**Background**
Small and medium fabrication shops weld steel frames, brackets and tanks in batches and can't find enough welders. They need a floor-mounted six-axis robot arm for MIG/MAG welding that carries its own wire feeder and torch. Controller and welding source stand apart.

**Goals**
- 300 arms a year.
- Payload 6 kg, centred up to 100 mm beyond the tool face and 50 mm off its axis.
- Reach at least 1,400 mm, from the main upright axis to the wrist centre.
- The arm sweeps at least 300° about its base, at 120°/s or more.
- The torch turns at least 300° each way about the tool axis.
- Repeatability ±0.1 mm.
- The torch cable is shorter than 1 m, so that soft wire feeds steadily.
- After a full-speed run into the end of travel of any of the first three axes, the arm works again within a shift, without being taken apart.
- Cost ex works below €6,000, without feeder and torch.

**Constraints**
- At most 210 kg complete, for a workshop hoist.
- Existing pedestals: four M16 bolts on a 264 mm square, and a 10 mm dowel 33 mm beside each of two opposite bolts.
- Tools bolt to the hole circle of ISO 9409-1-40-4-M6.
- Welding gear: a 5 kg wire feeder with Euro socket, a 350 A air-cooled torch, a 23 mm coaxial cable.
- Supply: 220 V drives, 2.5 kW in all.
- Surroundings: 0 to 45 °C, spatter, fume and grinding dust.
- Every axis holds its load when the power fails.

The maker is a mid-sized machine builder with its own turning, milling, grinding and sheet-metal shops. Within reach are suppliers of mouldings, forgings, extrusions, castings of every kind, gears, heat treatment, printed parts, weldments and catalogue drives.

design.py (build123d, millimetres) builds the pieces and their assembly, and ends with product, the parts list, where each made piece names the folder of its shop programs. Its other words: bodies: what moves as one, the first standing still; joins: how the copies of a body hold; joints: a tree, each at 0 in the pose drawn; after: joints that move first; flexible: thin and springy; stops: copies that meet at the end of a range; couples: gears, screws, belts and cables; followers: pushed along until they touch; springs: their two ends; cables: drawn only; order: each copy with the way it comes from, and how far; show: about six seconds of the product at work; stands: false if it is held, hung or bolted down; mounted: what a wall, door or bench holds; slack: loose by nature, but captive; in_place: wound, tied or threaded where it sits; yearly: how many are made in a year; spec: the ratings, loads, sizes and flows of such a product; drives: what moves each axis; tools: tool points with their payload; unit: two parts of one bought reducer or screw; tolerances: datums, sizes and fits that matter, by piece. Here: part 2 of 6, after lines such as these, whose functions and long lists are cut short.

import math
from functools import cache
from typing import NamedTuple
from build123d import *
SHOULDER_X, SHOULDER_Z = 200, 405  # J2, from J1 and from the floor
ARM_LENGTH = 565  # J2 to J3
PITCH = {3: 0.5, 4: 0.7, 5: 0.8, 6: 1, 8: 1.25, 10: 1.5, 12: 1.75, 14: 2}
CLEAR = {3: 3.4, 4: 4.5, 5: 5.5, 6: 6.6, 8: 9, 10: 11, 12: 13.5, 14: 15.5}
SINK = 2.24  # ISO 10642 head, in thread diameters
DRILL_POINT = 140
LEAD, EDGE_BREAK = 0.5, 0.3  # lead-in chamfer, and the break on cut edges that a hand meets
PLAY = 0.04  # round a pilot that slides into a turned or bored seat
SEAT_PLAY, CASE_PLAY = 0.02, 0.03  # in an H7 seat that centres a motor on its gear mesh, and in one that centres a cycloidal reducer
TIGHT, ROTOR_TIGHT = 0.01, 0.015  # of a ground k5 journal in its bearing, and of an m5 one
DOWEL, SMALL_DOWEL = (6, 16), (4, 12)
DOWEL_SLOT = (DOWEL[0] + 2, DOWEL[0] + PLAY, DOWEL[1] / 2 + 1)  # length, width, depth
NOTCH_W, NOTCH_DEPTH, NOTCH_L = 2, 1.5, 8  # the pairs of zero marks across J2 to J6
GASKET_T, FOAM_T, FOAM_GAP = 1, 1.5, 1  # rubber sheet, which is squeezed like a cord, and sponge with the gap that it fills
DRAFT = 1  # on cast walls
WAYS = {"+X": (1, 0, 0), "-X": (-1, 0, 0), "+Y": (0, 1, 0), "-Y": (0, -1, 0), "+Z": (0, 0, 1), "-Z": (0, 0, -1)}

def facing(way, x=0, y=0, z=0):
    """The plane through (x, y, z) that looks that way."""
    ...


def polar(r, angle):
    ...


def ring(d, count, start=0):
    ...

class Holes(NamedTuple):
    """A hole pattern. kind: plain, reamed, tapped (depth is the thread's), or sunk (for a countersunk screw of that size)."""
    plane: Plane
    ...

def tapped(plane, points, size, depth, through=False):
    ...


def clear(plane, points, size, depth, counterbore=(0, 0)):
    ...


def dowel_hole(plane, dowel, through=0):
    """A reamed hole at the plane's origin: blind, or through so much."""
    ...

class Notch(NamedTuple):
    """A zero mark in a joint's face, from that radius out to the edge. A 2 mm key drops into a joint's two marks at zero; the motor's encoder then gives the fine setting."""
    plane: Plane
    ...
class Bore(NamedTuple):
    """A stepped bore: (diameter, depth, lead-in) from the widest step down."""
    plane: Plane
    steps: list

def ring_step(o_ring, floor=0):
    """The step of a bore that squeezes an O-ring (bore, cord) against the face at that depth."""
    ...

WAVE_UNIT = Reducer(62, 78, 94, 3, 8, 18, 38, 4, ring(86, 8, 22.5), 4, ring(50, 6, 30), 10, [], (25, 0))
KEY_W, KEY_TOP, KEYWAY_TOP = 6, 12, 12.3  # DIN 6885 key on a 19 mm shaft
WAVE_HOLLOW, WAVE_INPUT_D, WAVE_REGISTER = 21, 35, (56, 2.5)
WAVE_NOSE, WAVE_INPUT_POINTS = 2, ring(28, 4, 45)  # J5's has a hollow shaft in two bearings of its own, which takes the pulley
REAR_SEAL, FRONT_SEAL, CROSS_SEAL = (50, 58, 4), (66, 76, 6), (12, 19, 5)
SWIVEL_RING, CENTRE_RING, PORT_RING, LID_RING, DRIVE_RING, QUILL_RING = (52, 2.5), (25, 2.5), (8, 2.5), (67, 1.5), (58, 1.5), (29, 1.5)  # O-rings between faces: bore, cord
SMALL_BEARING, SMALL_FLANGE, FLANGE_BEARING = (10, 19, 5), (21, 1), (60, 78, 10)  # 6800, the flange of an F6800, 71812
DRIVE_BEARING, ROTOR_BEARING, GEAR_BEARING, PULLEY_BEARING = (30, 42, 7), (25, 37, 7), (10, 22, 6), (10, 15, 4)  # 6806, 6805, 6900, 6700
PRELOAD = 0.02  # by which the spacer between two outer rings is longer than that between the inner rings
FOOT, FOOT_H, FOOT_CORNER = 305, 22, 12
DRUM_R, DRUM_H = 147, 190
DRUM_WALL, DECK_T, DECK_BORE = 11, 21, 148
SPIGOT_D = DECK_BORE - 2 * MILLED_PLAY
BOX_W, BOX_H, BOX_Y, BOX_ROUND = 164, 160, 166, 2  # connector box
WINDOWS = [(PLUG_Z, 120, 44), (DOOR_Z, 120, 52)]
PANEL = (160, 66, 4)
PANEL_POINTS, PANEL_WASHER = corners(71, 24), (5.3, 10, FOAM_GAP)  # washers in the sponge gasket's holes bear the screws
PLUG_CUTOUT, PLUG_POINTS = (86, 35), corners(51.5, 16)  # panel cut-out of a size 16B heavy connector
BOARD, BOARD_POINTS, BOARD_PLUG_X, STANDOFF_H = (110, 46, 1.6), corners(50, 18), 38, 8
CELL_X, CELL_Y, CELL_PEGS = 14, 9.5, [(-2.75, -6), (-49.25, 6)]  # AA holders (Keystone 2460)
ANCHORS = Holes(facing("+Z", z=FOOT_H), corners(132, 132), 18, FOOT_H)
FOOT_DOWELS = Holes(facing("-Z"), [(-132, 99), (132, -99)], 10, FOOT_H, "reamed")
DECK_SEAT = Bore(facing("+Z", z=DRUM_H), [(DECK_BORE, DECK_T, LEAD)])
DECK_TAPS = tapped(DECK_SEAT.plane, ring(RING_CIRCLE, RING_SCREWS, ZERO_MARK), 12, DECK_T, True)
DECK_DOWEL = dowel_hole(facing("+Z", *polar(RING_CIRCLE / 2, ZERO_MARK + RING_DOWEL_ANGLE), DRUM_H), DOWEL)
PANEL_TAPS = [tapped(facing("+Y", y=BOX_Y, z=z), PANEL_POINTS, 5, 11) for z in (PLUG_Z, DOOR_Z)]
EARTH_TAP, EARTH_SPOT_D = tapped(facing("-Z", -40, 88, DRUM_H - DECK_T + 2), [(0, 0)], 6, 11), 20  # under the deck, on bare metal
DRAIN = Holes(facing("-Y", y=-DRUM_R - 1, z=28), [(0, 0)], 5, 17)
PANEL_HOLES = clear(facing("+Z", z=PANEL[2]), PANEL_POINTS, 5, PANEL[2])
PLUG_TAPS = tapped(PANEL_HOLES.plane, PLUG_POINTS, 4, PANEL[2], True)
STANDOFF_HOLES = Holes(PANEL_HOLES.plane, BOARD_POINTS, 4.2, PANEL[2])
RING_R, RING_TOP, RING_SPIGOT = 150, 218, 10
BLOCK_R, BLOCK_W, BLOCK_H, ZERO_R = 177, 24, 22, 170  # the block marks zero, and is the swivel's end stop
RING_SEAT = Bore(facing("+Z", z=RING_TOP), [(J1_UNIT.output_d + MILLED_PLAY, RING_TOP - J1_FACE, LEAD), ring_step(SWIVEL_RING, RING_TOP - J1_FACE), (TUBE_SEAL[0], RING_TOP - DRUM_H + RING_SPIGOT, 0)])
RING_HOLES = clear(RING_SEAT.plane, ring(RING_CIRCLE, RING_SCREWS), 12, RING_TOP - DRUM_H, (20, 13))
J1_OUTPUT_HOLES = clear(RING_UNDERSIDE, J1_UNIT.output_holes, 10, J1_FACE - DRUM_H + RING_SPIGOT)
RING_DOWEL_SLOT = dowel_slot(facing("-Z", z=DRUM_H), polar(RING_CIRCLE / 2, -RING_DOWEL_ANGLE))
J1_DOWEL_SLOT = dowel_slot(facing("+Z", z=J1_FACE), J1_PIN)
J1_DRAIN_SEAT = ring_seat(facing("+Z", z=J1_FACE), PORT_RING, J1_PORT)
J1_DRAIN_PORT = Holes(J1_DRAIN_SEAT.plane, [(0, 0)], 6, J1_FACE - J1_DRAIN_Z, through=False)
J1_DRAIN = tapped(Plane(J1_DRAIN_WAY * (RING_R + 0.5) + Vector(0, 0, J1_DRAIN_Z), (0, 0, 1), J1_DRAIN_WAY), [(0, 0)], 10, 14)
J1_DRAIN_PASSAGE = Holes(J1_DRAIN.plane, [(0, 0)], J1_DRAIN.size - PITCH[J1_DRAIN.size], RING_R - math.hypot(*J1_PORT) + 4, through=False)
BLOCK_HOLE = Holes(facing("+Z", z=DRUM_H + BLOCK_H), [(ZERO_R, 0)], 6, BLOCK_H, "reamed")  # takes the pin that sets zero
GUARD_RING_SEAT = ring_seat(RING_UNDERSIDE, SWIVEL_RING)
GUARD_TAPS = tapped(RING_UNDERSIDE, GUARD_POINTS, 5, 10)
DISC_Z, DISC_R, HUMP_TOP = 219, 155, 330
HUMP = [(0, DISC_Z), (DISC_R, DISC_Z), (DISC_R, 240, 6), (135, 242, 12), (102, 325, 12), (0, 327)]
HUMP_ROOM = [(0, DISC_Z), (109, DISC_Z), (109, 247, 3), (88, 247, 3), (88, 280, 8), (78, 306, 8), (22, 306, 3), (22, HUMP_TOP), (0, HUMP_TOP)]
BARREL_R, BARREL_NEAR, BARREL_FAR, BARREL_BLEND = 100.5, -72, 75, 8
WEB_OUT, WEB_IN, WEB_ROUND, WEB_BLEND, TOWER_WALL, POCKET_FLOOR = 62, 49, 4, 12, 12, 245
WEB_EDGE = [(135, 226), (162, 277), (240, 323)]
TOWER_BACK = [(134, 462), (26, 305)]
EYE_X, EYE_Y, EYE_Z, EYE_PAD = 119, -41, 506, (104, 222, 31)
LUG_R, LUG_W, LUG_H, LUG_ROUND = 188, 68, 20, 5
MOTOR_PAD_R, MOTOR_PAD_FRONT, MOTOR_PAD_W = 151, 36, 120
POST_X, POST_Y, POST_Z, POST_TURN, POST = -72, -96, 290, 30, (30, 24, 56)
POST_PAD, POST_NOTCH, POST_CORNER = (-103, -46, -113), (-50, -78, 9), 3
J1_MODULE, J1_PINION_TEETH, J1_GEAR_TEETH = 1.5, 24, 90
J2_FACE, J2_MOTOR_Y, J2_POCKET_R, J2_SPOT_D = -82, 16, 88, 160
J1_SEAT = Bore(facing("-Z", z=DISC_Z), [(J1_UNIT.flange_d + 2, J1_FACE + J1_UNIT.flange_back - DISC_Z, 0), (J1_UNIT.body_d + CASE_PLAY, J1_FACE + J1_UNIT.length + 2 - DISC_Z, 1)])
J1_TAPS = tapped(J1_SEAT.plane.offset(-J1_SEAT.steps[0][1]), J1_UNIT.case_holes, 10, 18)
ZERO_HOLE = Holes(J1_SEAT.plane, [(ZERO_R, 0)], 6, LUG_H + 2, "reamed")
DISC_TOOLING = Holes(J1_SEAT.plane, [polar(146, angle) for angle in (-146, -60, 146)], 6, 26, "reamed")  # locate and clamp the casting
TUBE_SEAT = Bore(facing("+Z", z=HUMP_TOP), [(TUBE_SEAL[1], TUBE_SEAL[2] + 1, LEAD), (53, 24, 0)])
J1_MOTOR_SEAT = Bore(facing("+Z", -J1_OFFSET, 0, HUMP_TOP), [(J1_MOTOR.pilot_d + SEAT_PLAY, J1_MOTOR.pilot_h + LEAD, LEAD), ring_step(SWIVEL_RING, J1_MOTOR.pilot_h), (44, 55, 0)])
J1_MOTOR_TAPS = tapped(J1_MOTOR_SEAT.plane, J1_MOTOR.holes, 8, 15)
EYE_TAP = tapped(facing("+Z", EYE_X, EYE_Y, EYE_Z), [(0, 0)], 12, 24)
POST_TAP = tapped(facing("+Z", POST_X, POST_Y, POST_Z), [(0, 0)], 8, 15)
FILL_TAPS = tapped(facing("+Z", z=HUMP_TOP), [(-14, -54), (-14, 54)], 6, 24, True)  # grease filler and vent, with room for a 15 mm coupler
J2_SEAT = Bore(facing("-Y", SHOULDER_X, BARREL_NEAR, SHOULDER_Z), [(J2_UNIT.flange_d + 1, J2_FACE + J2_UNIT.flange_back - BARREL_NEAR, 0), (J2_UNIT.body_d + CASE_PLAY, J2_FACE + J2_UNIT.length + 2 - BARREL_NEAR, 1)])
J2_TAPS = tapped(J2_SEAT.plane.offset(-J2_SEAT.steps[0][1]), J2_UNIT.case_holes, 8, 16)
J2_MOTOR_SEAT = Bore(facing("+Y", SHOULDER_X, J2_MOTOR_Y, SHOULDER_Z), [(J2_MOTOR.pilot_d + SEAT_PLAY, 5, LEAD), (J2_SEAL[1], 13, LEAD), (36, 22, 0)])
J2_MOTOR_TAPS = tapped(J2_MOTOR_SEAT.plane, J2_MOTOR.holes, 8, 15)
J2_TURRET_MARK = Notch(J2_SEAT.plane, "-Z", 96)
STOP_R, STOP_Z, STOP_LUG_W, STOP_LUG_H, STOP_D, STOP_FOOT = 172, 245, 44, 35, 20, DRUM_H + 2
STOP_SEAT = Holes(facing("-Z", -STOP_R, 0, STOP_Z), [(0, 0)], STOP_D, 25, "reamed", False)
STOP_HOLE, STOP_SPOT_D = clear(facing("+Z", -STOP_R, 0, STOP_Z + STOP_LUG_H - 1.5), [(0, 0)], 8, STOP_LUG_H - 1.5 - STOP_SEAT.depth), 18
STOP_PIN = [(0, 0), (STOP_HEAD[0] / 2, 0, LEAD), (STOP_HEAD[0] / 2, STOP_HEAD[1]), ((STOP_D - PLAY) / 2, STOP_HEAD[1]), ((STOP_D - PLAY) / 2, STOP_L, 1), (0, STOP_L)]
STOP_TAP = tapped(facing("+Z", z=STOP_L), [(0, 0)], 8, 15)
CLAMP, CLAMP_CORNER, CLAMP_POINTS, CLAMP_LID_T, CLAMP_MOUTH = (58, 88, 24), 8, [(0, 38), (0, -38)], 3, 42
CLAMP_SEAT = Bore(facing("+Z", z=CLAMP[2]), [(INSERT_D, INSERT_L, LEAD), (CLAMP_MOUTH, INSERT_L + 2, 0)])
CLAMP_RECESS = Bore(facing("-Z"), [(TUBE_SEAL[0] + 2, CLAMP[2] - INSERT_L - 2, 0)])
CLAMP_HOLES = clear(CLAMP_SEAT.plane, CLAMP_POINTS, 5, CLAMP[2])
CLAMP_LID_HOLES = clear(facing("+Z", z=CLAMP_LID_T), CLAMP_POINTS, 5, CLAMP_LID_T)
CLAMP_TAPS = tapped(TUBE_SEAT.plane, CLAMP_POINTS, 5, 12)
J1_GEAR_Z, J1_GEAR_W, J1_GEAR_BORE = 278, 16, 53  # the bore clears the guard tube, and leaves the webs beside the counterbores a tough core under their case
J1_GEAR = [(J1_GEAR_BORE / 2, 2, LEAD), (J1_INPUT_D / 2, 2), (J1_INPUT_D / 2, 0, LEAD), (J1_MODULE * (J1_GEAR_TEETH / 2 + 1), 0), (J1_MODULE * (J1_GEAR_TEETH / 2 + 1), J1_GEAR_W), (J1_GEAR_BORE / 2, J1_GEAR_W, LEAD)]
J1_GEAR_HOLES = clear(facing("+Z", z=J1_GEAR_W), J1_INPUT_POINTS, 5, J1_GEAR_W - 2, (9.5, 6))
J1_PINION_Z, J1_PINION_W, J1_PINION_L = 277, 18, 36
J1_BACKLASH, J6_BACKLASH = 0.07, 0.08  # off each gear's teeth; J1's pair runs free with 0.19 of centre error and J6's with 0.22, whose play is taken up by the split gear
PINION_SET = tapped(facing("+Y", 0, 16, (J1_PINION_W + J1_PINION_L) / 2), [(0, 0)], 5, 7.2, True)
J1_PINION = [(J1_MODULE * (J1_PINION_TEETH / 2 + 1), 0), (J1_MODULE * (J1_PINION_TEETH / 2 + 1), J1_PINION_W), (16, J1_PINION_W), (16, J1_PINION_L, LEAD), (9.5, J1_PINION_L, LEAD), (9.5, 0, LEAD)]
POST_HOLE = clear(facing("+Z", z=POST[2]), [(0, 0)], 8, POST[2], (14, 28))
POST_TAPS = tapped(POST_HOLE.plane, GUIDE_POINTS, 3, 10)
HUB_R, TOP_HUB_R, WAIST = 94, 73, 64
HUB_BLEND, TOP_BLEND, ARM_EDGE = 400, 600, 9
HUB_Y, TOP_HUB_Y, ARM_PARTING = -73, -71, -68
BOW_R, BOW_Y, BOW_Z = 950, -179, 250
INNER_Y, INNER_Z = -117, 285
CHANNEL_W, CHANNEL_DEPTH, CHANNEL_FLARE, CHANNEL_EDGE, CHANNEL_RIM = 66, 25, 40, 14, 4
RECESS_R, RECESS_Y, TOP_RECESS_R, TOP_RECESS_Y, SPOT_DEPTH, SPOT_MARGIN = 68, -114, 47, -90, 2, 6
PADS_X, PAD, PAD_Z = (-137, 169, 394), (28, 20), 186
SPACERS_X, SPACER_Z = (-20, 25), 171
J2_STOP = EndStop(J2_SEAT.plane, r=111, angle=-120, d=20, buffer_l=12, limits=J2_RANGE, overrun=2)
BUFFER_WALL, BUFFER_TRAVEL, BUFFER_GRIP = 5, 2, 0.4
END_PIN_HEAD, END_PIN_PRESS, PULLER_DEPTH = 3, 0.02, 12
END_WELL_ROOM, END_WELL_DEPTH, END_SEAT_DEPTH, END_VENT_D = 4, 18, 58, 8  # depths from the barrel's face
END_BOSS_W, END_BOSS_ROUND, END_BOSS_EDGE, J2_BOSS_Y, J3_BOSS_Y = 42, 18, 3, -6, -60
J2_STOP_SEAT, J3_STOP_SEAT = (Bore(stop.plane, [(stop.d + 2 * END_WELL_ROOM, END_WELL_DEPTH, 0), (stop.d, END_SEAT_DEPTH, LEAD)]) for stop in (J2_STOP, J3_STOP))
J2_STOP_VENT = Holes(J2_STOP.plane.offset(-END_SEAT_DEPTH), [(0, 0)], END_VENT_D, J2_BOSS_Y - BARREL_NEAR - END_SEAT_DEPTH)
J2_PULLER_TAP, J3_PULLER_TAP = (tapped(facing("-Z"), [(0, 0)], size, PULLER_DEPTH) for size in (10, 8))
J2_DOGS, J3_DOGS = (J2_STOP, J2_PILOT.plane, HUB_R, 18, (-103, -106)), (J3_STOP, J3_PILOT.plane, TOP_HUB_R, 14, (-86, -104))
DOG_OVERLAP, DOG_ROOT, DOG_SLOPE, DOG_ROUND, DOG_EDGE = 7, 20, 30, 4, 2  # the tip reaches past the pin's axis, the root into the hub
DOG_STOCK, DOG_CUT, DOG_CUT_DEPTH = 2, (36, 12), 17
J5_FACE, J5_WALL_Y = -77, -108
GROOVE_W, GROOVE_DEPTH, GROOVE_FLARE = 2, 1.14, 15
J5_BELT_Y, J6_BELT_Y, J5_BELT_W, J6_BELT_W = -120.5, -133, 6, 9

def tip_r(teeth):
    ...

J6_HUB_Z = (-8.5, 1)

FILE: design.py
J6_MOTOR_SET = tapped(facing("+Y", 0, 8, -10), [(0, 0)], 3, 4.6, True)
J5_PULLEY_HOLES = clear(facing("+Z", z=0.5), WAVE_INPUT_POINTS, 3, 4)
J6_KEY, J6_KEY_Z, J6_KEY_FLOOR, J6_KEYWAY_TOP = (3, 8), -4, 3.2, 6.5  # DIN 6885 key on a 10 mm shaft
SHAFT_FLAT = 0.6

# ---------------------------------------------------------------- wrist
WRIST_R, WRIST_OUT, WRIST_IN, WRIST_FLOOR, WRIST_ROOM_D, WEB_Y = 45, -79, -25, -66, 66, -27
HEAD_R, HEAD_BACK, HEAD_FRONT, HEAD_CHAMFER, HEAD_ROUND = 54.5, 54, 125, 5, 3
J6_MODULE, J6_PINION_TEETH, J6_GEAR_TEETH, J6_SHIFT = 1, 16, 64, 0.3
J6_OFFSET = J6_MODULE * (J6_PINION_TEETH + J6_GEAR_TEETH) / 2
# Mitre gears, bearings and seals of the twist drive
BEVEL_MODULE, BEVEL_TEETH, BEVEL_FACE, BEVEL_FRONT, BEVEL_BACK, BEVEL_BORE = 1.25, 20, 5, 9.5, 23, 8
BEVEL_BACKLASH, SHIM = 0.025, (8.1, 14, 1)  # off each of the lapped pair; a shim pack behind each gear sets the mesh to it
BEARING_X, CAP_X, FLANGE_FLOOR, TOOL_X = 83, 120.5, 122.5, 131
PINION_BEARINGS_X, PINION_X = (38, 57), (64, 80)
QUILL_T, QUILL_HEAD_D, QUILL_D = 3, 28, WAVE_HOLLOW - 1
CLAMP_GAP = 0.8  # under the cap's flange and over the shaft's end, so that cap and tool flange still clamp bearings that are 0.5 narrow together
SHAFT_END, CAP_SEAT_X = FLANGE_FLOOR - CLAMP_GAP, CAP_X - CLAMP_GAP
CAP_GROOVE, CAP_RING = (37.8, -4, -2), (75, 1.5)  # the O-ring lies in a groove round the cap's spigot
HEAD_SEAT = Bore(facing("+X", HEAD_FRONT), [(96, HEAD_FRONT - CAP_SEAT_X, 0), (FLANGE_BEARING[1], HEAD_FRONT - BEARING_X, 0.8), (70, 63.5, 0), (REAR_SEAL[1], 67.5, LEAD), (53, HEAD_FRONT - HEAD_BACK + 5, 0)])
CAP_POINTS = ring(88, 6, 30)
CAP_TAPS = tapped(facing("+X", CAP_SEAT_X), CAP_POINTS, 3, 8)
WRIST_PILOT = Bore(facing("-Y", y=WRIST_OUT), [(WAVE_UNIT.output_d + SEAT_PLAY, J5_FACE + QUILL_T - WRIST_OUT, LEAD), ring_step(QUILL_RING, J5_FACE + QUILL_T - WRIST_OUT), (QUILL_RING[0], WRIST_FLOOR - WRIST_OUT, 0)])
WRIST_ROOM = Bore(facing("+Y", y=WRIST_IN), [ring_step(LID_RING), (WRIST_ROOM_D, WRIST_IN - WRIST_FLOOR, 0)])
J5_OUTPUT_HOLES = clear(facing("+Y", y=WRIST_FLOOR), WAVE_UNIT.output_holes, 4, WRIST_FLOOR - J5_FACE - QUILL_T)
J5_OUTPUT_DOWEL = dowel_hole(facing("-Y", WAVE_UNIT.dowel[0], J5_FACE + QUILL_T), SMALL_DOWEL)._replace(depth=SMALL_DOWEL[1] / 2 + 0.5)  # the pin is pressed in here, since no anvil reaches the back of the reducer's output
J5_WRIST_MARK = Notch(WRIST_PILOT.plane, "+X", WRIST_R - 3)
WRIST_FILL = tapped(facing("-Z", y=-55, z=-WRIST_R), [(0, 0)], 6, WRIST_R - WRIST_ROOM_D / 2 + 0.5, True)
LID_POINTS = ring(78, 4, 45)
LID_TAPS = tapped(WRIST_ROOM.plane, LID_POINTS, 3, 8)
PINION_BORE = Holes(facing("-X", -WRIST_R - 1, -J6_OFFSET), [(0, 0)], SMALL_BEARING[1], WRIST_R + 1 + PINION_X[1] + 1, "reamed", False)
PINION_ACCESS = PINION_BORE._replace(size=SMALL_FLANGE[0] + 1, depth=WRIST_R + 1 + PINION_BEARINGS_X[0] + SMALL_FLANGE[1])  # its floor stops the flanged bearing, and takes the mitre gear's thrust
PINION_LEAD = 0.3
SLEEVE_X = (PINION_BEARINGS_X[0] + SMALL_BEARING[2] + PINION_BEARINGS_X[1]) / 2
SLEEVE_SET = tapped(facing("-Y", SLEEVE_X, -HEAD_R), [(0, 0)], 4, 7, True)
WRIST_LID = [(0, 0), (WRIST_R, 0, 0.3), (WRIST_R, 4, 1), (0, 4)]
LID_HOLES = Holes(facing("+Z", z=4), LID_POINTS, 3, 4, "sunk")
# The hollow shaft that passes the torch cable, with its spacers and cap
JOURNAL_D, SMALL_JOURNAL_R = FLANGE_BEARING[0] + TIGHT, (SMALL_BEARING[0] + TIGHT) / 2
# Its gear is split: a ring spring sets the loose half against the other flank of the pinion, with 3.2 N m from its square wire, so that the flange has no backlash.
# Each half's pin reaches into a wider hole of the other, which keeps the spring wound until the gear meets its pinion.
SPLIT_X, SPRING_X, WHEEL_X, SPLIT_PLAY = 64, 68.5, 72.5, 0.05
SPRING_R, SPRING_WIRE, SPRING_FREE, SPRING_SEAT_R = 28, 3.5, 20, 26
GEAR_PIN, GEAR_PIN_ANGLE, GEAR_PIN_ROOM = (2, 12), 2 * 360 / J6_GEAR_TEETH, 2.5
CIRCLIP, CIRCLIP_GROOVE = (47, 56, 2), 2.15  # DIN 471 for a 50 mm shaft
SPLIT_TURN = -math.degrees(4 * J6_BACKLASH / (J6_MODULE * J6_GEAR_TEETH))
SPRING_END = GEAR_PIN_ANGLE + math.degrees(math.asin(GEAR_PIN[0] / 2 / SPRING_R))
SPRING_ARC = 360 - 2 * SPRING_END - SPLIT_TURN
J6_GEAR_R = J6_MODULE * (J6_GEAR_TEETH / 2 + 1 - J6_SHIFT)
J6_SHAFT = [(22, HEAD_BACK + 1, LEAD), (REAR_SEAL[0] / 2, HEAD_BACK + 1, 1), (REAR_SEAL[0] / 2, SPRING_X), (SPRING_SEAT_R, SPRING_X, 0.3), (SPRING_SEAT_R, WHEEL_X), (J6_GEAR_R, WHEEL_X, LEAD), (J6_GEAR_R, BEARING_X),
            (JOURNAL_D / 2, BEARING_X), (JOURNAL_D / 2, SHAFT_END, LEAD), (22, SHAFT_END, LEAD)]
J6_GROOVE = (CIRCLIP[0] / 2, SPLIT_X - CIRCLIP_GROOVE, SPLIT_X)
SPLIT_W, SPLIT_BORE = SPRING_X - SPLIT_X - 2 * SPLIT_PLAY, REAR_SEAL[0] + SPLIT_PLAY
SPLIT_GEAR = [(SPLIT_BORE / 2, 0, 0.3), (J6_GEAR_R, 0, LEAD), (J6_GEAR_R, SPLIT_W), (SPLIT_BORE / 2, SPLIT_W, 0.3)]
WHEEL_PIN_HOLES = [Holes(facing("-Z", *polar(SPRING_R, side * GEAR_PIN_ANGLE), WHEEL_X), [(0, 0)], d, 6, through=False) for side, d in ((-1, GEAR_PIN[0]), (1, GEAR_PIN_ROOM))]
SPLIT_PIN_HOLES = [Holes(facing("+Z", *polar(SPRING_R, side * GEAR_PIN_ANGLE), SPLIT_W), [(0, 0)], d, SPLIT_W) for side, d in ((1, GEAR_PIN[0]), (-1, GEAR_PIN_ROOM))]
FLANGE_POINTS, FLANGE_PIN = ring(52, 4, 20), polar(26, 65)
J6_SHAFT_TAPS = tapped(facing("+Z", z=SHAFT_END), FLANGE_POINTS, 4, 10)
J6_SHAFT_DOWEL = dowel_hole(facing("+Z", *FLANGE_PIN, SHAFT_END), SMALL_DOWEL)
# The two angular contact bearings stand back to back; the flange's screws draw their inner rings up to the shorter spacer, which preloads them with about 350 N.
BEARING_GAP = 12
BEARING_SPACER = [(35, 0, 0.3), (38.95, 0, LEAD), (38.95, BEARING_GAP + PRELOAD, LEAD), (35, BEARING_GAP + PRELOAD, 0.3)]
INNER_SPACER = [(30.05, 0, 0.3), (32.5, 0, 0.3), (32.5, BEARING_GAP, 0.3), (30.05, BEARING_GAP, 0.3)]
CAP_SPIGOT, CAP_T, CAP_L, CAP_SEAL_Z = CAP_X - BEARING_X - 2 * FLANGE_BEARING[2] - BEARING_GAP, HEAD_FRONT - CAP_X, 8.5, 1.5
BEARING_CAP = [(34, -CAP_SPIGOT, 0.3), (FLANGE_BEARING[1] / 2 - PLAY / 2, -CAP_SPIGOT, LEAD), (FLANGE_BEARING[1] / 2 - PLAY / 2, 0), (47.8, 0, 0.3), (47.8, CAP_T, 0.3), (40.5, CAP_T), (40.5, CAP_L, LEAD),
               (FRONT_SEAL[1] / 2, CAP_L, LEAD), (FRONT_SEAL[1] / 2, CAP_SEAL_Z), (34, CAP_SEAL_Z)]
CAP_HOLES = Holes(facing("+Z", z=CAP_T), CAP_POINTS, 3, CAP_T, "sunk")
J6_CAP_MARK = Notch(facing("+Z", z=CAP_L), "-Y", FRONT_SEAL[1] / 2 - 2)
# The tool flange has the hole circle, bore and dowel hole of ISO 9409-1-40-4-M6; its rim is the seal's track, not that standard's 50 mm spigot.
FLANGE_L, FLANGE_WEB = 16, TOOL_X - FLANGE_FLOOR
TOOL_FLANGE = [(12.5, FLANGE_L - FLANGE_WEB, LEAD), (30 + PLAY / 2, FLANGE_L - FLANGE_WEB), (30 + PLAY / 2, 0, LEAD), (FRONT_SEAL[0] / 2, 0, LEAD), (FRONT_SEAL[0] / 2, FLANGE_L, LEAD), (12.5, FLANGE_L, LEAD)]
TOOL_POINTS, TOOL_PIN = ring(40, 4, 45), [(20, 0)]
FLANGE_HOLES = clear(facing("+Z", z=FLANGE_L), FLANGE_POINTS, 4, FLANGE_WEB, (7.5, 4.2))
TOOL_TAPS = tapped(FLANGE_HOLES.plane, TOOL_POINTS, 6, FLANGE_WEB, True)
TOOL_DOWEL = Holes(FLANGE_HOLES.plane, TOOL_PIN, 6, FLANGE_WEB, "reamed")
FLANGE_DOWEL, J6_FLANGE_MARK = dowel_hole(facing("+Z", *FLANGE_PIN, FLANGE_L), SMALL_DOWEL, FLANGE_WEB), Notch(FLANGE_HOLES.plane, "-Y", FRONT_SEAL[0] / 2 - 2.5)
SENSOR_WAY = [(-17.5, 0)]  # where the collision sensor's lead passes flange and disc
FLANGE_SENSOR_HOLE = Holes(FLANGE_HOLES.plane, SENSOR_WAY, 5.5, FLANGE_WEB)
# No metal crosses the insulating disc: its spigot lines the flange's bore, bushes line the screws, and the dowel is ceramic.
DISC_T, DISC_SPIGOT, STEM_D, BUSH, BUSH_HEAD, TORCH_FOOT = 5, 10, 21, (6.2, 7.4, 14), (10, 2), 10
INSULATOR = [(STEM_D / 2, -DISC_SPIGOT, 0.3), (12.5 - PLAY, -DISC_SPIGOT, LEAD), (12.5 - PLAY, 0), (32, 0, 0.3), (32, DISC_T, LEAD), (STEM_D / 2, DISC_T, 0.3)]
INSULATOR_HOLES = Holes(facing("+Z", z=DISC_T), TOOL_POINTS, BUSH[1] + 0.4, DISC_T)
INSULATOR_PIN_HOLE, DOWEL_L, DOWEL_SUNK = Holes(INSULATOR_HOLES.plane, TOOL_PIN, 6.2, DISC_T), 20, 7
INSULATOR_SENSOR_HOLE = Holes(INSULATOR_HOLES.plane, SENSOR_WAY, FLANGE_SENSOR_HOLE.size, DISC_T)
# Shafts: z = 0 at the apex of the mitre gears.
CROSS_PULLEY = -J6_BELT_Y - J6_OFFSET
CROSS_END, GEAR_SEAT = CROSS_PULLEY + J6_HUB_Z[1] - 0.3, BEVEL_BACK + SHIM[2]
CROSS_BODY = (GEAR_SEAT + GEAR_BEARING[2], CROSS_PULLEY + J6_HUB_Z[0] - PULLEY_BEARING[2])
PINION_R, GEAR_STUB_R = J6_MODULE * (J6_PINION_TEETH / 2 + 1 + J6_SHIFT), (BEVEL_BORE - TIGHT) / 2
GEAR_STUB = [(0, 10), (GEAR_STUB_R, 10, 0.3), (GEAR_STUB_R, GEAR_SEAT + 0.2), (SMALL_JOURNAL_R, GEAR_SEAT + 0.2, 0.3)]
CROSS_SHAFT = [*GEAR_STUB, (SMALL_JOURNAL_R, CROSS_BODY[0]), (CROSS_SEAL[0] / 2, CROSS_BODY[0], 0.3), (CROSS_SEAL[0] / 2, CROSS_BODY[1], LEAD), (SMALL_JOURNAL_R, CROSS_BODY[1]),
               (SMALL_JOURNAL_R, CROSS_PULLEY + J6_HUB_Z[0]), (4.99, CROSS_PULLEY + J6_HUB_Z[0] + LEAD), (4.99, CROSS_END, 0.3), (0, CROSS_END)]
PINION_SHOULDER = PINION_BEARINGS_X[1] + SMALL_BEARING[2]
PINION_SHAFT = [*GEAR_STUB, (SMALL_JOURNAL_R, PINION_SHOULDER), (6.3, PINION_SHOULDER), (6.3, PINION_X[0]), (PINION_R, PINION_X[0]), (PINION_R, PINION_X[1], LEAD), (0, PINION_X[1])]
BEVEL_FLAT, BEVEL_FLAT_END = BEVEL_BORE / 2 - SHAFT_FLAT, BEVEL_BACK + 0.2
KEY_SEAT = facing("+X", J6_KEY_FLOOR, 0, CROSS_PULLEY + J6_KEY_Z)
SHAFT_TAP, CROSS_END_TAP = tapped(facing("-Z", z=10), [(0, 0)], 4, 9), tapped(facing("+Z", z=CROSS_END), [(0, 0)], 4, 9)
SPACER_L = PINION_BEARINGS_X[0] - GEAR_SEAT
BEVEL_SPACER = [(5.05, 0), (6.4, 0), (6.4, SPACER_L), (5.05, SPACER_L)]
PINION_SLEEVE = [(7, 0, 0.3), (9.48, 0, 0.3), (9.48, SPACER_L + PRELOAD, 0.3), (7, SPACER_L + PRELOAD, 0.3)]
SLEEVE_GROOVE = (8.5, SPACER_L / 2 - 2.1, SPACER_L / 2 + 2.1)  # for the set screw
# The quill is clamped between the bend reducer's output and the wrist. It carries the cross shaft through the reducer, takes the J6 belt's pull, and seals the gear room.
# The pulley's bearing slides in it, and a wave washer behind that bearing holds the gear's bearing on its shoulder with 25 N.
QUILL_FACE, QUILL_END, QUILL_SEAL = -J5_FACE - J6_OFFSET, CROSS_BODY[1] + PULLEY_BEARING[2], CROSS_BODY[0] + CROSS_SEAL[2]
WAVE_WASHER, WASHER_ROOM = (12.6, 14.8, 0.2), 1.2
WASHER_SEAT = CROSS_BODY[1] - WASHER_ROOM
QUILL = [(GEAR_BEARING[1] / 2, GEAR_SEAT, 0.3), (QUILL_HEAD_D / 2, GEAR_SEAT, LEAD), (QUILL_HEAD_D / 2, QUILL_FACE - QUILL_T), (WAVE_UNIT.output_d / 2, QUILL_FACE - QUILL_T, LEAD), (WAVE_UNIT.output_d / 2, QUILL_FACE),
         (QUILL_D / 2, QUILL_FACE), (QUILL_D / 2, QUILL_END, LEAD), (PULLEY_BEARING[1] / 2, QUILL_END, 0.3), (PULLEY_BEARING[1] / 2, WASHER_SEAT), (6.5, WASHER_SEAT), (6.5, QUILL_SEAL),
         (CROSS_SEAL[1] / 2, QUILL_SEAL), (CROSS_SEAL[1] / 2, CROSS_BODY[0], 0.3), (GEAR_BEARING[1] / 2, CROSS_BODY[0])]
QUILL_HOLES = clear(facing("-Z", z=QUILL_FACE - QUILL_T), WAVE_UNIT.output_holes, 4, QUILL_T)
QUILL_DOWEL = clear(QUILL_HOLES.plane, [WAVE_UNIT.dowel], SMALL_DOWEL[0], QUILL_T)  # lets the wrist's pin through to the reducer

# ---------------------------------------------------------------- welding equipment
FEEDER_X, FEEDER_W, FEEDER_Z, FEEDER_H, LID_H, LID_RIDGE = (-127, 46), 144, 192, 100, 31, (74, 51)
FEED_Z, SLEEVE = 117, (92, 236, 41)
INLET_D, INLET_L, FEEDER_SOCKETS = 12, 20, [(-40, 60, 22), (40, 60, 10)]  # the nipple for the wire's conduit, and y, z and size of the sockets for the feed motor and the collision sensor, at the rear
GAS_FITTING, GAS_NUT = (-62, 13), (10, 17, 12)
# The plate and the spacers under the wire feeder
FEEDER_PLATE = (-149, 38, 126, FEEDER_Z - PAD_Z)
FEEDER_POINTS = [(x, y) for x in (-112, -88) for y in (56, -56)]
FEEDER_PLATE_SINKS = Holes(facing("+Z", z=FEEDER_PLATE[3]), [(x, 0) for x in (PADS_X[0], *SPACERS_X)], 6, FEEDER_PLATE[3], "sunk")
FEEDER_PLATE_HOLES = clear(facing("-Z"), FEEDER_POINTS, 5, FEEDER_PLATE[3])
FEEDER_SPACER = [(3.2, 0), (7, 0), (7, PAD_Z - SPACER_Z), (3.2, PAD_Z - SPACER_Z)]
TORCH_X, TORCH_BODY, NECK_D, NECK_START, NECK_R, NECK_ANGLE, NECK_END = TOOL_X + DISC_T, 94, 17, 152, 90, 29, 2
NOZZLE_D, NOZZLE_L, STICK_OUT = 25, 88, 12
TORCH_CLAMP, TORCH_FLAT, TORCH_CABLE_D = 68, 22.5, 23


# ================================================================ features
def outline(points):
    """The corners of a turned outline; a third number chamfers its corner."""
    out = []
    for before, (r, z, *edge), after in zip(points[-1:] + points[:-1], points, points[1:] + points[:1]):
        for other in (before, after) if edge else ():
            step = edge[0] / math.hypot(other[0] - r, other[1] - z)
            out.append((r + (other[0] - r) * step, z + (other[1] - z) * step))
        out += [] if edge else [(r, z)]
    return out


def half_section(plane):
    return Plane(plane.origin, plane.x_dir, -plane.y_dir)


def turned(points, plane=Plane.XY, mode=Mode.ADD):
    """Revolves a (radius, height) outline about the plane's normal."""
    with BuildSketch(half_section(plane)) as section:
        Polygon(*outline(points))
    return revolve(section.sketch, Axis(plane.origin, plane.z_dir), mode=mode)


def rounded(points, plane=Plane.XY, mode=Mode.ADD):
    """Like turned, for cast shapes: a third number is the corner's radius."""
    with BuildSketch(half_section(plane)) as section:
        Polygon(*[p[:2] for p in points])
        for r, z, *edge in points:
            if edge:
                fillet(section.vertices().sort_by_distance((r, z, 0))[0], edge[0])
    return revolve(section.sketch, Axis(plane.origin, plane.z_dir), mode=mode)


def rod(plane, d, start, end, mode=Mode.ADD):
    """A cylinder along the plane's normal."""
    with Locations(plane.offset((start + end) / 2)):
        Cylinder(d / 2, abs(end - start), mode=mode)


def block(x, y, z, mode=Mode.ADD):
    """A box between three pairs of limits."""
    with Locations(tuple(sum(v) / 2 for v in (x, y, z))):
        Box(*(abs(v[1] - v[0]) for v in (x, y, z)), mode=mode)


def pad(plane, width, height, radius, amount, taper=0, mode=Mode.ADD):
    """A rounded rectangle, extruded from the plane."""
    with BuildSketch(plane) as shape:
        RectangleRounded(width, height, radius)
    return extrude(shape.sketch, amount, taper=taper, mode=mode)


def drill(*patterns):
    """Cuts hole patterns; a blind thread's core hole runs three pitches deeper and ends in the drill's point."""
    for h in patterns:
        r, wide, sunk = h.size / 2, h.counterbore[0] / 2, h.counterbore[1]
        if h.kind == "sunk":
            top, r = SINK * h.size / 2, CLEAR[h.size] / 2
            wall = [(top + 1, 1), (r, r - top), (r, -h.depth)]
        elif wide:
            wall = [(wide, 0), (wide, -sunk), (r, -sunk), (r, -h.depth)]
        else:
            wall = [(r, 0), (r, -h.depth)]
        end = -h.depth
        if h.kind == "tapped" and not h.through:
            core, end = (h.size - PITCH[h.size]) / 2, -h.depth - 3 * PITCH[h.size]
            wall += [(core, -h.depth), (core, end)]
            end -= core / math.tan(math.radians(DRILL_POINT / 2))
        with BuildPart(mode=Mode.PRIVATE) as tool:
            turned([(0, wall[0][1]), *wall, (0, end)])
        add([h.plane.location * Pos(x, y) * tool.part for x, y in h.points], mode=Mode.SUBTRACT)


def bore(*bores):
    for b in bores:
        wall, top = [], 0
        for d, depth, lead in b.steps:
            wall += [(d / 2 + lead, -top), (d / 2, -top - lead)] if lead else [(d / 2, -top)]
            wall, top = wall + [(d / 2, -depth)], depth
        turned([(0, 0), *wall, (0, -top)], b.plane, Mode.SUBTRACT)


def notch(*marks):
    for m in marks:
        with BuildSketch(Plane(m.at(NOTCH_L / 2), WAYS[m.way], m.plane.z_dir)) as slot:
            SlotOverall(NOTCH_L, NOTCH_W)
        extrude(slot.sketch, -NOTCH_DEPTH, mode=Mode.SUBTRACT)


def slot_for_dowel(*places):
    length, width, depth = DOWEL_SLOT
    with BuildSketch(*places) as slots:
        SlotOverall(length, width)
    extrude(slots.sketch, -depth, mode=Mode.SUBTRACT)


def groove(r, start, end):
    """A turned groove about z, down to that radius."""
    turned(rectangle((r, r + 5), (start, end)), mode=Mode.SUBTRACT)


def flank(module, teeth, backlash, shift=0):
    """(radius, half angle) up one involute flank of a 20 degree tooth."""
    pitch_r, alpha = module * teeth / 2, math.radians(20)
    base, root = pitch_r * math.cos(alpha), pitch_r - (1.25 - shift) * module
    half = (module * (math.pi / 2 + 2 * shift * math.tan(alpha)) - backlash) / (2 * pitch_r) + math.tan(alpha) - alpha
    radii = [root + 2.25 * module * k / 6 for k in range(7)]
    rolls = [math.acos(min(base / r, 1)) for r in radii]
    return [(r, math.degrees(half - math.tan(a) + a)) for r, a in zip(radii, rolls)]

def gear_teeth(module, teeth, start, end, backlash, shift=0):
    """Cuts the gaps of a spur gear about z; a tooth stands on +x."""
    side, step = flank(module, teeth, backlash, shift), 360 / teeth
    left, right = [polar(r, a) for r, a in side], [polar(r, step - a) for r, a in side]
    outside = side[-1][0] + module
    with BuildSketch(Plane.XY.offset(start)) as gaps:
        with BuildSketch(mode=Mode.PRIVATE) as gap:
            with BuildLine():
                Spline(left)
                Spline(right)
                ThreePointArc(left[0], polar(side[0][0], step / 2), right[0])
                Polyline(left[-1], polar(outside, side[-1][1]), polar(outside, step - side[-1][1]), right[-1])
            make_face()
        with PolarLocations(0, teeth):
            add(gap.sketch)
    extrude(gaps.sketch, end - start, mode=Mode.SUBTRACT)


def belt_grooves(teeth, width):
    with BuildSketch(Plane.XY.offset(-width / 2)) as grooves:
        with BuildSketch(mode=Mode.PRIVATE) as gap:
            Circle(GROOVE_W / 2)
            for side in (1, -1):
                Rectangle(GROOVE_W, GROOVE_W, side * GROOVE_FLARE, (Align.MIN, Align.CENTER))
        with PolarLocations(tip_r(teeth) - GROOVE_DEPTH + GROOVE_W / 2, teeth):
            add(gap.sketch)
    extrude(grooves.sketch, width, mode=Mode.SUBTRACT)


def blend(part, radius):
    """Fillets the seam that the last feature left."""
    fillet(part.edges(Select.NEW), radius)


def barrel(radius, crown=0):
    """The outline of a joint's barrel, overlong, drafted both ways from its middle."""
    end = radius - tapered(110)
    return [(0, -110), (end, -110), (radius, 0, crown) if crown else (radius, 0), (end, 110), (0, 110)]


def cut_barrel(plane, radius, near, far):
    rod(plane, 2 * radius + 4, near, -111, Mode.SUBTRACT)
    rod(plane, 2 * radius + 4, far, 111, Mode.SUBTRACT)


def roof(outline_points, half, taper=DRAFT, plane=Plane.XZ, mode=Mode.ADD):
    """An outline in the parting plane, extruded both ways with draft."""
    with BuildSketch(plane) as shape:
        Polygon(*outline_points)
    return extrude(shape.sketch, half, both=True, taper=taper, mode=mode)


def rectangle(x, y):
    return [(x[0], y[0]), (x[1], y[0]), (x[1], y[1]), (x[0], y[1])]


def lathe_piece(points, *patterns, marks=()):
    with BuildPart() as part:
        turned(points)
        drill(*patterns)
        notch(*marks)
    return part.part


def tapered(length, angle=DRAFT):
    return length * math.tan(math.radians(angle))


def stop_boss(stop, root_y, end_y):
    """The boss round an end stop's pin; its inner side is sunk in the barrel."""
    root = stop.plane.offset(stop.plane.origin.Y - root_y)
    with BuildPart(mode=Mode.PRIVATE) as boss:
        with BuildSketch(root) as plan:
            Polygon(*rectangle((-END_BOSS_W, END_BOSS_W / 2), (-END_BOSS_W / 2, END_BOSS_W / 2)))
            fillet(plan.vertices().group_by(Axis.X)[-1], END_BOSS_ROUND)
        extrude(amount=root_y - end_y, taper=DRAFT)
        fillet(boss.faces().sort_by(Axis.Y)[-1 if end_y > root_y else 0].edges(), END_BOSS_EDGE)
    return boss.part


# ================================================================ base
@cache
def base_skin():
    with BuildPart() as part:
        pad(Plane.XY, FOOT, FOOT, FOOT_CORNER, FOOT_H, DRAFT)
        fillet(part.faces().sort_by(Axis.Z)[-1].edges(), 2)
        turned([(0, 0), (DRUM_R + tapered(FOOT_H), 0), (DRUM_R - tapered(DRUM_H - FOOT_H), DRUM_H), (0, DRUM_H)])
        blend(part, 2.5)
        pad(Plane.XY.shift_origin((0, BOX_Y - 40, 0)), BOX_W + 2 * tapered(BOX_H), 100, 4, BOX_H, DRAFT)
        block((-FOOT, FOOT), (BOX_Y, FOOT), (0, DRUM_H), Mode.SUBTRACT)
        fillet(part.faces().sort_by(Axis.Y)[-1].edges().sort_by(Axis.Z)[1:], BOX_ROUND)
    return part.part


@cache
def base_room():
    inner = DRUM_R - DRUM_WALL
    with BuildPart() as part:
        rounded([(0, 0), (inner, 0), (inner - tapered(DRUM_H), DRUM_H - DECK_T, 5), (DECK_BORE / 2 - 3, DRUM_H - DECK_T, 3), (DECK_BORE / 2 - 3, DRUM_H), (0, DRUM_H)])
        for z, width, height in WINDOWS:
            pad(facing("+Y", y=BOX_Y, z=z), width, height, 6, -70)
    return part.part


def make_base():
    with BuildPart() as part:
        add(base_skin())
        add(base_room(), mode=Mode.SUBTRACT)
        bore(DECK_SEAT)
        rod(EARTH_TAP.plane, EARTH_SPOT_D, 0, 5, Mode.SUBTRACT)
        drill(ANCHORS, FOOT_DOWELS, DECK_TAPS, DECK_DOWEL, *PANEL_TAPS, EARTH_TAP, DRAIN)
    return part.part


def make_connector_plate():
    with BuildPart() as part:
        pad(Plane.XY, *PANEL[:2], 5, PANEL[2])
        pad(Plane.XY, *PLUG_CUTOUT, 2, PANEL[2], mode=Mode.SUBTRACT)
        drill(PANEL_HOLES, PLUG_TAPS)
    return part.part


def make_battery_door():
    with BuildPart() as part:
        pad(Plane.XY, *PANEL[:2], 5, PANEL[2])
        drill(PANEL_HOLES, STANDOFF_HOLES)
    return part.part


def make_panel_gasket():
    with BuildPart() as part:
        pad(Plane.XY, *PANEL[:2], 5, FOAM_T)
        pad(Plane.XY, *WINDOWS[1][1:], 6, FOAM_T, mode=Mode.SUBTRACT)
        drill(Holes(facing("-Z"), PANEL_POINTS, PANEL_WASHER[1], FOAM_T))
    return part.part


def make_battery_board():
    with BuildPart() as part:
        Box(*BOARD, align=(Align.CENTER, Align.CENTER, Align.MIN))
        drill(Holes(facing("+Z", z=BOARD[2]), BOARD_POINTS, 3.2, BOARD[2]), *(Holes(facing("+Z", CELL_X, y, BOARD[2]), CELL_PEGS, 2.65, BOARD[2]) for y in (CELL_Y, -CELL_Y)))
    return part.part


@cache
def ring_skin():
    """The zero block points along +x."""
    with BuildPart() as part:
        turned([(0, DRUM_H), (RING_R + tapered(14), DRUM_H), (RING_R - tapered(14), RING_TOP), (0, RING_TOP)])
        pad(facing("+Z", BLOCK_R - 20, 0, DRUM_H), 40, BLOCK_W, 3, BLOCK_H, DRAFT)
    return part.part


def make_swivel_ring():
    with BuildPart() as part:
        add(ring_skin())
        turned([(0, 0), (SPIGOT_D / 2, 0, LEAD), (SPIGOT_D / 2, RING_SPIGOT), (0, RING_SPIGOT)], Plane.XY.offset(DRUM_H - RING_SPIGOT))
        bore(RING_SEAT, GUARD_RING_SEAT, J1_DRAIN_SEAT)
        drill(RING_HOLES, J1_OUTPUT_HOLES, GUARD_TAPS, J1_DRAIN, J1_DRAIN_PASSAGE, J1_DRAIN_PORT, BLOCK_HOLE)
        slot_for_dowel(RING_DOWEL_SLOT, J1_DOWEL_SLOT)
    return part.part


# ================================================================ turret
SHOULDER_AXIS = facing("+Y", SHOULDER_X, 0, SHOULDER_Z)


@cache
def tower_pocket():
    """The room between the two webs, open to the front."""
    (x1, z1), (x0, z0) = TOWER_BACK
    shift = TOWER_WALL * math.hypot(x1 - x0, z1 - z0) / (z1 - z0)
    with BuildPart() as part:
        with BuildSketch(Plane.XZ):
            Polygon((x0 + shift, z0), (x0 + shift, POCKET_FLOOR), (270, POCKET_FLOOR), (270, 380), (x1 + shift, z1))
        extrude(amount=WEB_IN, both=True)
        rounded(HUMP, mode=Mode.SUBTRACT)
        turned(barrel(BARREL_R), SHOULDER_AXIS, Mode.SUBTRACT)
        add(stop_boss(J2_STOP, -WEB_OUT, J2_BOSS_Y), mode=Mode.SUBTRACT)
        blend(part, END_BOSS_EDGE)
    return part.part


@cache
def turret_skin():
    foot, (rear, front, width) = WEB_EDGE[0][1], EYE_PAD
    with BuildPart() as part:
        # tower, barrel and hump
        with BuildSketch(Plane.XZ.offset(-WEB_OUT)):
            with BuildLine():
                ThreePointArc(*WEB_EDGE)
                Polyline(WEB_EDGE[-1], (SHOULDER_X, SHOULDER_Z), *TOWER_BACK, (TOWER_BACK[1][0], foot), WEB_EDGE[0])
            make_face()
        extrude(amount=2 * WEB_OUT, taper=DRAFT)
        fillet(part.edges().filter_by(Plane.XZ).filter_by(lambda edge: edge.length > 135), WEB_ROUND)
        turned([(0, -110), (BARREL_R - tapered(110), -110), (BARREL_R + tapered(110), 110), (0, 110)], SHOULDER_AXIS.rotated((0, -45, 0)))
        blend(part, BARREL_BLEND)
        split(bisect_by=Plane.XZ)
        mirror(about=Plane.XZ)
        rounded(HUMP, Plane.XY.rotated((0, 0, 180)))
        blend(part, WEB_BLEND)
        cut_barrel(SHOULDER_AXIS, BARREL_R, BARREL_NEAR, BARREL_FAR)
        add(tower_pocket(), mode=Mode.SUBTRACT)
        # lug over the zero block
        with BuildPart() as lug:
            roof(rectangle((120, LUG_R), (DISC_Z - 2, DISC_Z + LUG_H + 1)), LUG_W / 2, 1.5)
            fillet(lug.edges().filter_by(Axis.Z).filter_by(lambda edge: abs(edge.center().Y) > 1).group_by(Axis.X)[-1], 20)
            split(bisect_by=Plane.XY.offset(DISC_Z))
            fillet(lug.edges().filter_by(lambda edge: edge.bounding_box().min.Z > DISC_Z + LUG_H - 1 and edge.center().X > 125 and abs(edge.center().Y) > 1), LUG_ROUND)
        # lug of the stop pin
        with BuildPart() as stop_lug:
            roof(rectangle((-STOP_R - STOP_LUG_W / 2, 20 - MOTOR_PAD_R), (STOP_Z, STOP_Z + STOP_LUG_H)), STOP_LUG_W / 2, 1.5)
            fillet(stop_lug.edges().filter_by(Axis.Z).filter_by(lambda edge: abs(edge.center().Y) > 1).group_by(Axis.X)[0], 18)
        # pads for the lifting eye, the swivel motor and the harness post
        pad(facing("-Z", (rear + front) / 2, EYE_Y, EYE_Z), front - rear, width, width / 2 - 1, 85)
        with BuildSketch(Plane.XY.offset(foot)) as plan:
            Circle(MOTOR_PAD_R)
            with Locations((MOTOR_PAD_FRONT, 0)):
                Rectangle(2 * MOTOR_PAD_R, MOTOR_PAD_W, align=(Align.MAX, Align.CENTER), mode=Mode.INTERSECT)
            fillet(plan.vertices(), 8)
        extrude(amount=HUMP_TOP - foot)
        pad(facing("-Y", sum(POST_PAD[:2]) / 2, -55, (foot + POST_Z + 4) / 2), POST_PAD[1] - POST_PAD[0], POST_Z + 4 - foot, 3, -POST_PAD[2] - 55, 1.5)
    return part.part


@cache
def turret_rooms():
    with BuildPart() as part:
        rounded(HUMP_ROOM)
        (flange_d, flange, _), (body_d, floor, _) = J2_SEAT.steps
        step, bottom, seat = BARREL_NEAR + flange - 3, BARREL_NEAR + floor - 3, J2_MOTOR_Y + 3
        rounded([(0, BARREL_NEAR), (flange_d / 2 - 3, BARREL_NEAR), (flange_d / 2 - 3, step, 3), (body_d / 2 - 3, step, 3), (body_d / 2 - 3, bottom, 3), (15, bottom), (15, seat),
                 (J2_POCKET_R - 2, seat, 3), (J2_POCKET_R, BARREL_FAR), (0, BARREL_FAR)], SHOULDER_AXIS)
    return part.part


def make_turret():
    with BuildPart() as part:
        add(turret_skin())
        add(turret_rooms(), mode=Mode.SUBTRACT)
        pad(facing("+Z", POST_NOTCH[0] - 40, POST_NOTCH[1] - 25, POST_Z), 80, 50, POST_NOTCH[2], HUMP_TOP - POST_Z, mode=Mode.SUBTRACT)
        rod(J2_MOTOR_SEAT.plane, J2_SPOT_D, 0, 5, Mode.SUBTRACT)
        rod(STOP_HOLE.plane, STOP_SPOT_D, 0, 5, Mode.SUBTRACT)
        bore(J1_SEAT, TUBE_SEAT, J1_MOTOR_SEAT, J2_SEAT, J2_MOTOR_SEAT, J2_STOP_SEAT)
        drill(J1_TAPS, STOP_SEAT, STOP_HOLE, ZERO_HOLE, DISC_TOOLING, J1_MOTOR_TAPS, CLAMP_TAPS, EYE_TAP, POST_TAP, FILL_TAPS, J2_TAPS, J2_MOTOR_TAPS, J2_STOP_VENT)
        notch(J2_TURRET_MARK)
    return part.part


def make_stop_pin():
    return lathe_piece(STOP_PIN, STOP_TAP)


def end_pin(stop):
    """The outline of an end stop's pin, from its head."""
    head, shank, end = stop.d / 2 + BUFFER_WALL - BUFFER_TRAVEL, (stop.d + END_PIN_PRESS) / 2, END_PIN_HEAD + stop.buffer_l + END_SEAT_DEPTH
    return [(0, 0), (head, 0, LEAD), (head, END_PIN_HEAD), (shank, END_PIN_HEAD), (shank, end, 1), (0, end)]


def make_shoulder_stop_pin():
    return lathe_piece(end_pin(J2_STOP), J2_PULLER_TAP)


def make_cable_clamp():
    with BuildPart() as part:
        pad(Plane.XY, *CLAMP[:2], CLAMP_CORNER, CLAMP[2])
        bore(CLAMP_SEAT, CLAMP_RECESS)
        drill(CLAMP_HOLES)
    return part.part


def make_clamp_lid():
    with BuildPart() as part:
        pad(Plane.XY, *CLAMP[:2], CLAMP_CORNER, CLAMP_LID_T)
        rod(Plane.XY, CLAMP_MOUTH, 0, CLAMP_LID_T, Mode.SUBTRACT)
        drill(CLAMP_LID_HOLES)
    return part.part


def make_centre_gear():
    with BuildPart() as part:
        turned(J1_GEAR)
        gear_teeth(J1_MODULE, J1_GEAR_TEETH, 0, J1_GEAR_W, J1_BACKLASH)
        drill(J1_GEAR_HOLES)
    return part.part


def make_swivel_pinion():
    with BuildPart() as part:
        turned(J1_PINION)
        gear_teeth(J1_MODULE, J1_PINION_TEETH, 0, J1_PINION_W, J1_BACKLASH)
        block((0, KEYWAY_TOP), (-KEY_W / 2, KEY_W / 2), (0, J1_PINION_L), Mode.SUBTRACT)
        drill(PINION_SET)
    return part.part


def make_harness_post():
    with BuildPart() as part:
        pad(Plane.XY, *POST[:2], POST_CORNER, POST[2])
        drill(POST_HOLE, POST_TAPS)
    return part.part


# ================================================================ upper arm
def bow(y, z, inset=0):
    """The solid inside one of the arm's bowed faces, whose crest lies at (y, z)."""
    return Solid.make_cylinder(BOW_R - inset, 400, Plane((-200, y + BOW_R, z), (0, 1, 0), (1, 0, 0)))


def bowed_face(part):
    return part.faces().filter_by(GeomType.CYLINDER).sort_by(SortBy.AREA)[-1]


def waisted(radius, top_radius, width, blends):
    """Two round ends joined by a narrower strip."""
    with BuildSketch() as shape:
        Circle(radius)
        with Locations((0, ARM_LENGTH)):
            Circle(top_radius)
        Rectangle(width, ARM_LENGTH, align=(Align.CENTER, Align.MIN))
        for k, r in zip((0, -1), blends):
            fillet(shape.vertices().filter_by(lambda v: abs(abs(v.X) - width / 2) < 0.01).group_by(Axis.Y)[k], r)
    return shape.sketch


@cache
def arm_blank():
    """The drafted outline under the bowed outer face, with the cable channel that flares into both recesses."""
    with BuildPart() as part:
        with BuildSketch(facing("-Y", y=ARM_PARTING)):
            add(waisted(HUB_R, TOP_HUB_R, 2 * WAIST, (HUB_BLEND, TOP_BLEND)))
        extrude(amount=125, taper=DRAFT)
        add(bow(BOW_Y, BOW_Z), mode=Mode.INTERSECT)
        fillet(bowed_face(part).edges(), ARM_EDGE)
        with BuildPart(mode=Mode.SUBTRACT) as channel:
            with BuildSketch(facing("+Y", y=BOW_Y - 1).rotated((0, 180, 0))):
                add(waisted(RECESS_R + 2, TOP_RECESS_R + 2.5, CHANNEL_W, (CHANNEL_FLARE, CHANNEL_FLARE)))
            extrude(amount=110, taper=2)
            add(bow(BOW_Y, BOW_Z, CHANNEL_DEPTH), mode=Mode.SUBTRACT)
            fillet(bowed_face(channel).edges(), CHANNEL_EDGE)
        blend(part, CHANNEL_RIM)
        for z, r, y in ((0, RECESS_R, RECESS_Y), (ARM_LENGTH, TOP_RECESS_R, TOP_RECESS_Y)):
            floor = facing("-Y", y=y - SPOT_DEPTH, z=z)
            rod(floor, 2 * r + 6, 0, y - ARM_PARTING + 2)
            rounded([(0, 0), (r - 2, 0, 3), (r - 0.5, 60), (0, 60)], floor, Mode.SUBTRACT)
    return part.part


@cache
def arm_relief():
    """What the inner face's bow takes away between the hubs."""
    with BuildPart() as part:
        add(bow(INNER_Y, INNER_Z))
        block((-110, 110), (-130, -40), (0, ARM_LENGTH), Mode.INTERSECT)
        rod(facing("+Y"), 2 * HUB_R + 1, -130, -40, Mode.SUBTRACT)
        rod(facing("+Y", z=ARM_LENGTH), 2 * TOP_HUB_R + 1, -130, -40, Mode.SUBTRACT)
    return part.part


def dog_faces(stop, hub):
    """Each dog's place in its hub's face: x runs outward along the striking face, and the dog lies on that side of it (-y or +y)."""
    half = math.degrees(math.asin((stop.d / 2 + BUFFER_WALL) / stop.r))
    return [(Plane(facing("-Y", *hub.origin).location * Rot(0, 0, stop.angle + end + side * half)), side) for end, side in zip(stop.ends, (-1, 1))]


def stop_dogs(stop, hub, radius, width, ends_y):
    """A hub's two dogs as cast."""
    root, tip = radius - DOG_ROOT, stop.r + DOG_OVERLAP
    for (face, side), y in zip(dog_faces(stop, hub), ends_y):
        with BuildPart(mode=Mode.PRIVATE) as dog:
            with BuildSketch(face.offset(hub.origin.Y - ARM_PARTING)) as plan:
                Polygon(*[(root, -side * DOG_STOCK), (tip, -side * DOG_STOCK), (tip, side * width), (root, side * (width + tapered(tip - root, DOG_SLOPE)))][::side])
                Circle(radius - 1)
                split(bisect_by=Plane.YZ.offset(root + 1))
                fillet(plan.vertices(), DOG_ROUND)
            extrude(amount=ARM_PARTING - y, taper=DRAFT)
            fillet(dog.faces().sort_by(Axis.Y)[0].edges(), DOG_EDGE)
        add(dog.part)


@cache
def arm_skin():
    with BuildPart() as part:
        add(arm_blank())
        add(arm_relief(), mode=Mode.SUBTRACT)
        stop_dogs(*J2_DOGS)
        stop_dogs(*J3_DOGS)
    return part.part


def dog_cuts(stop, hub, radius, *_):
    """The middle of each cut that makes a dog's striking face, and the side on which the dog lies."""
    return [(Plane(face.location * Pos(radius + DOG_STOCK + DOG_CUT[0] / 2, -side * DOG_CUT[1] / 2)), side) for face, side in dog_faces(stop, hub)]
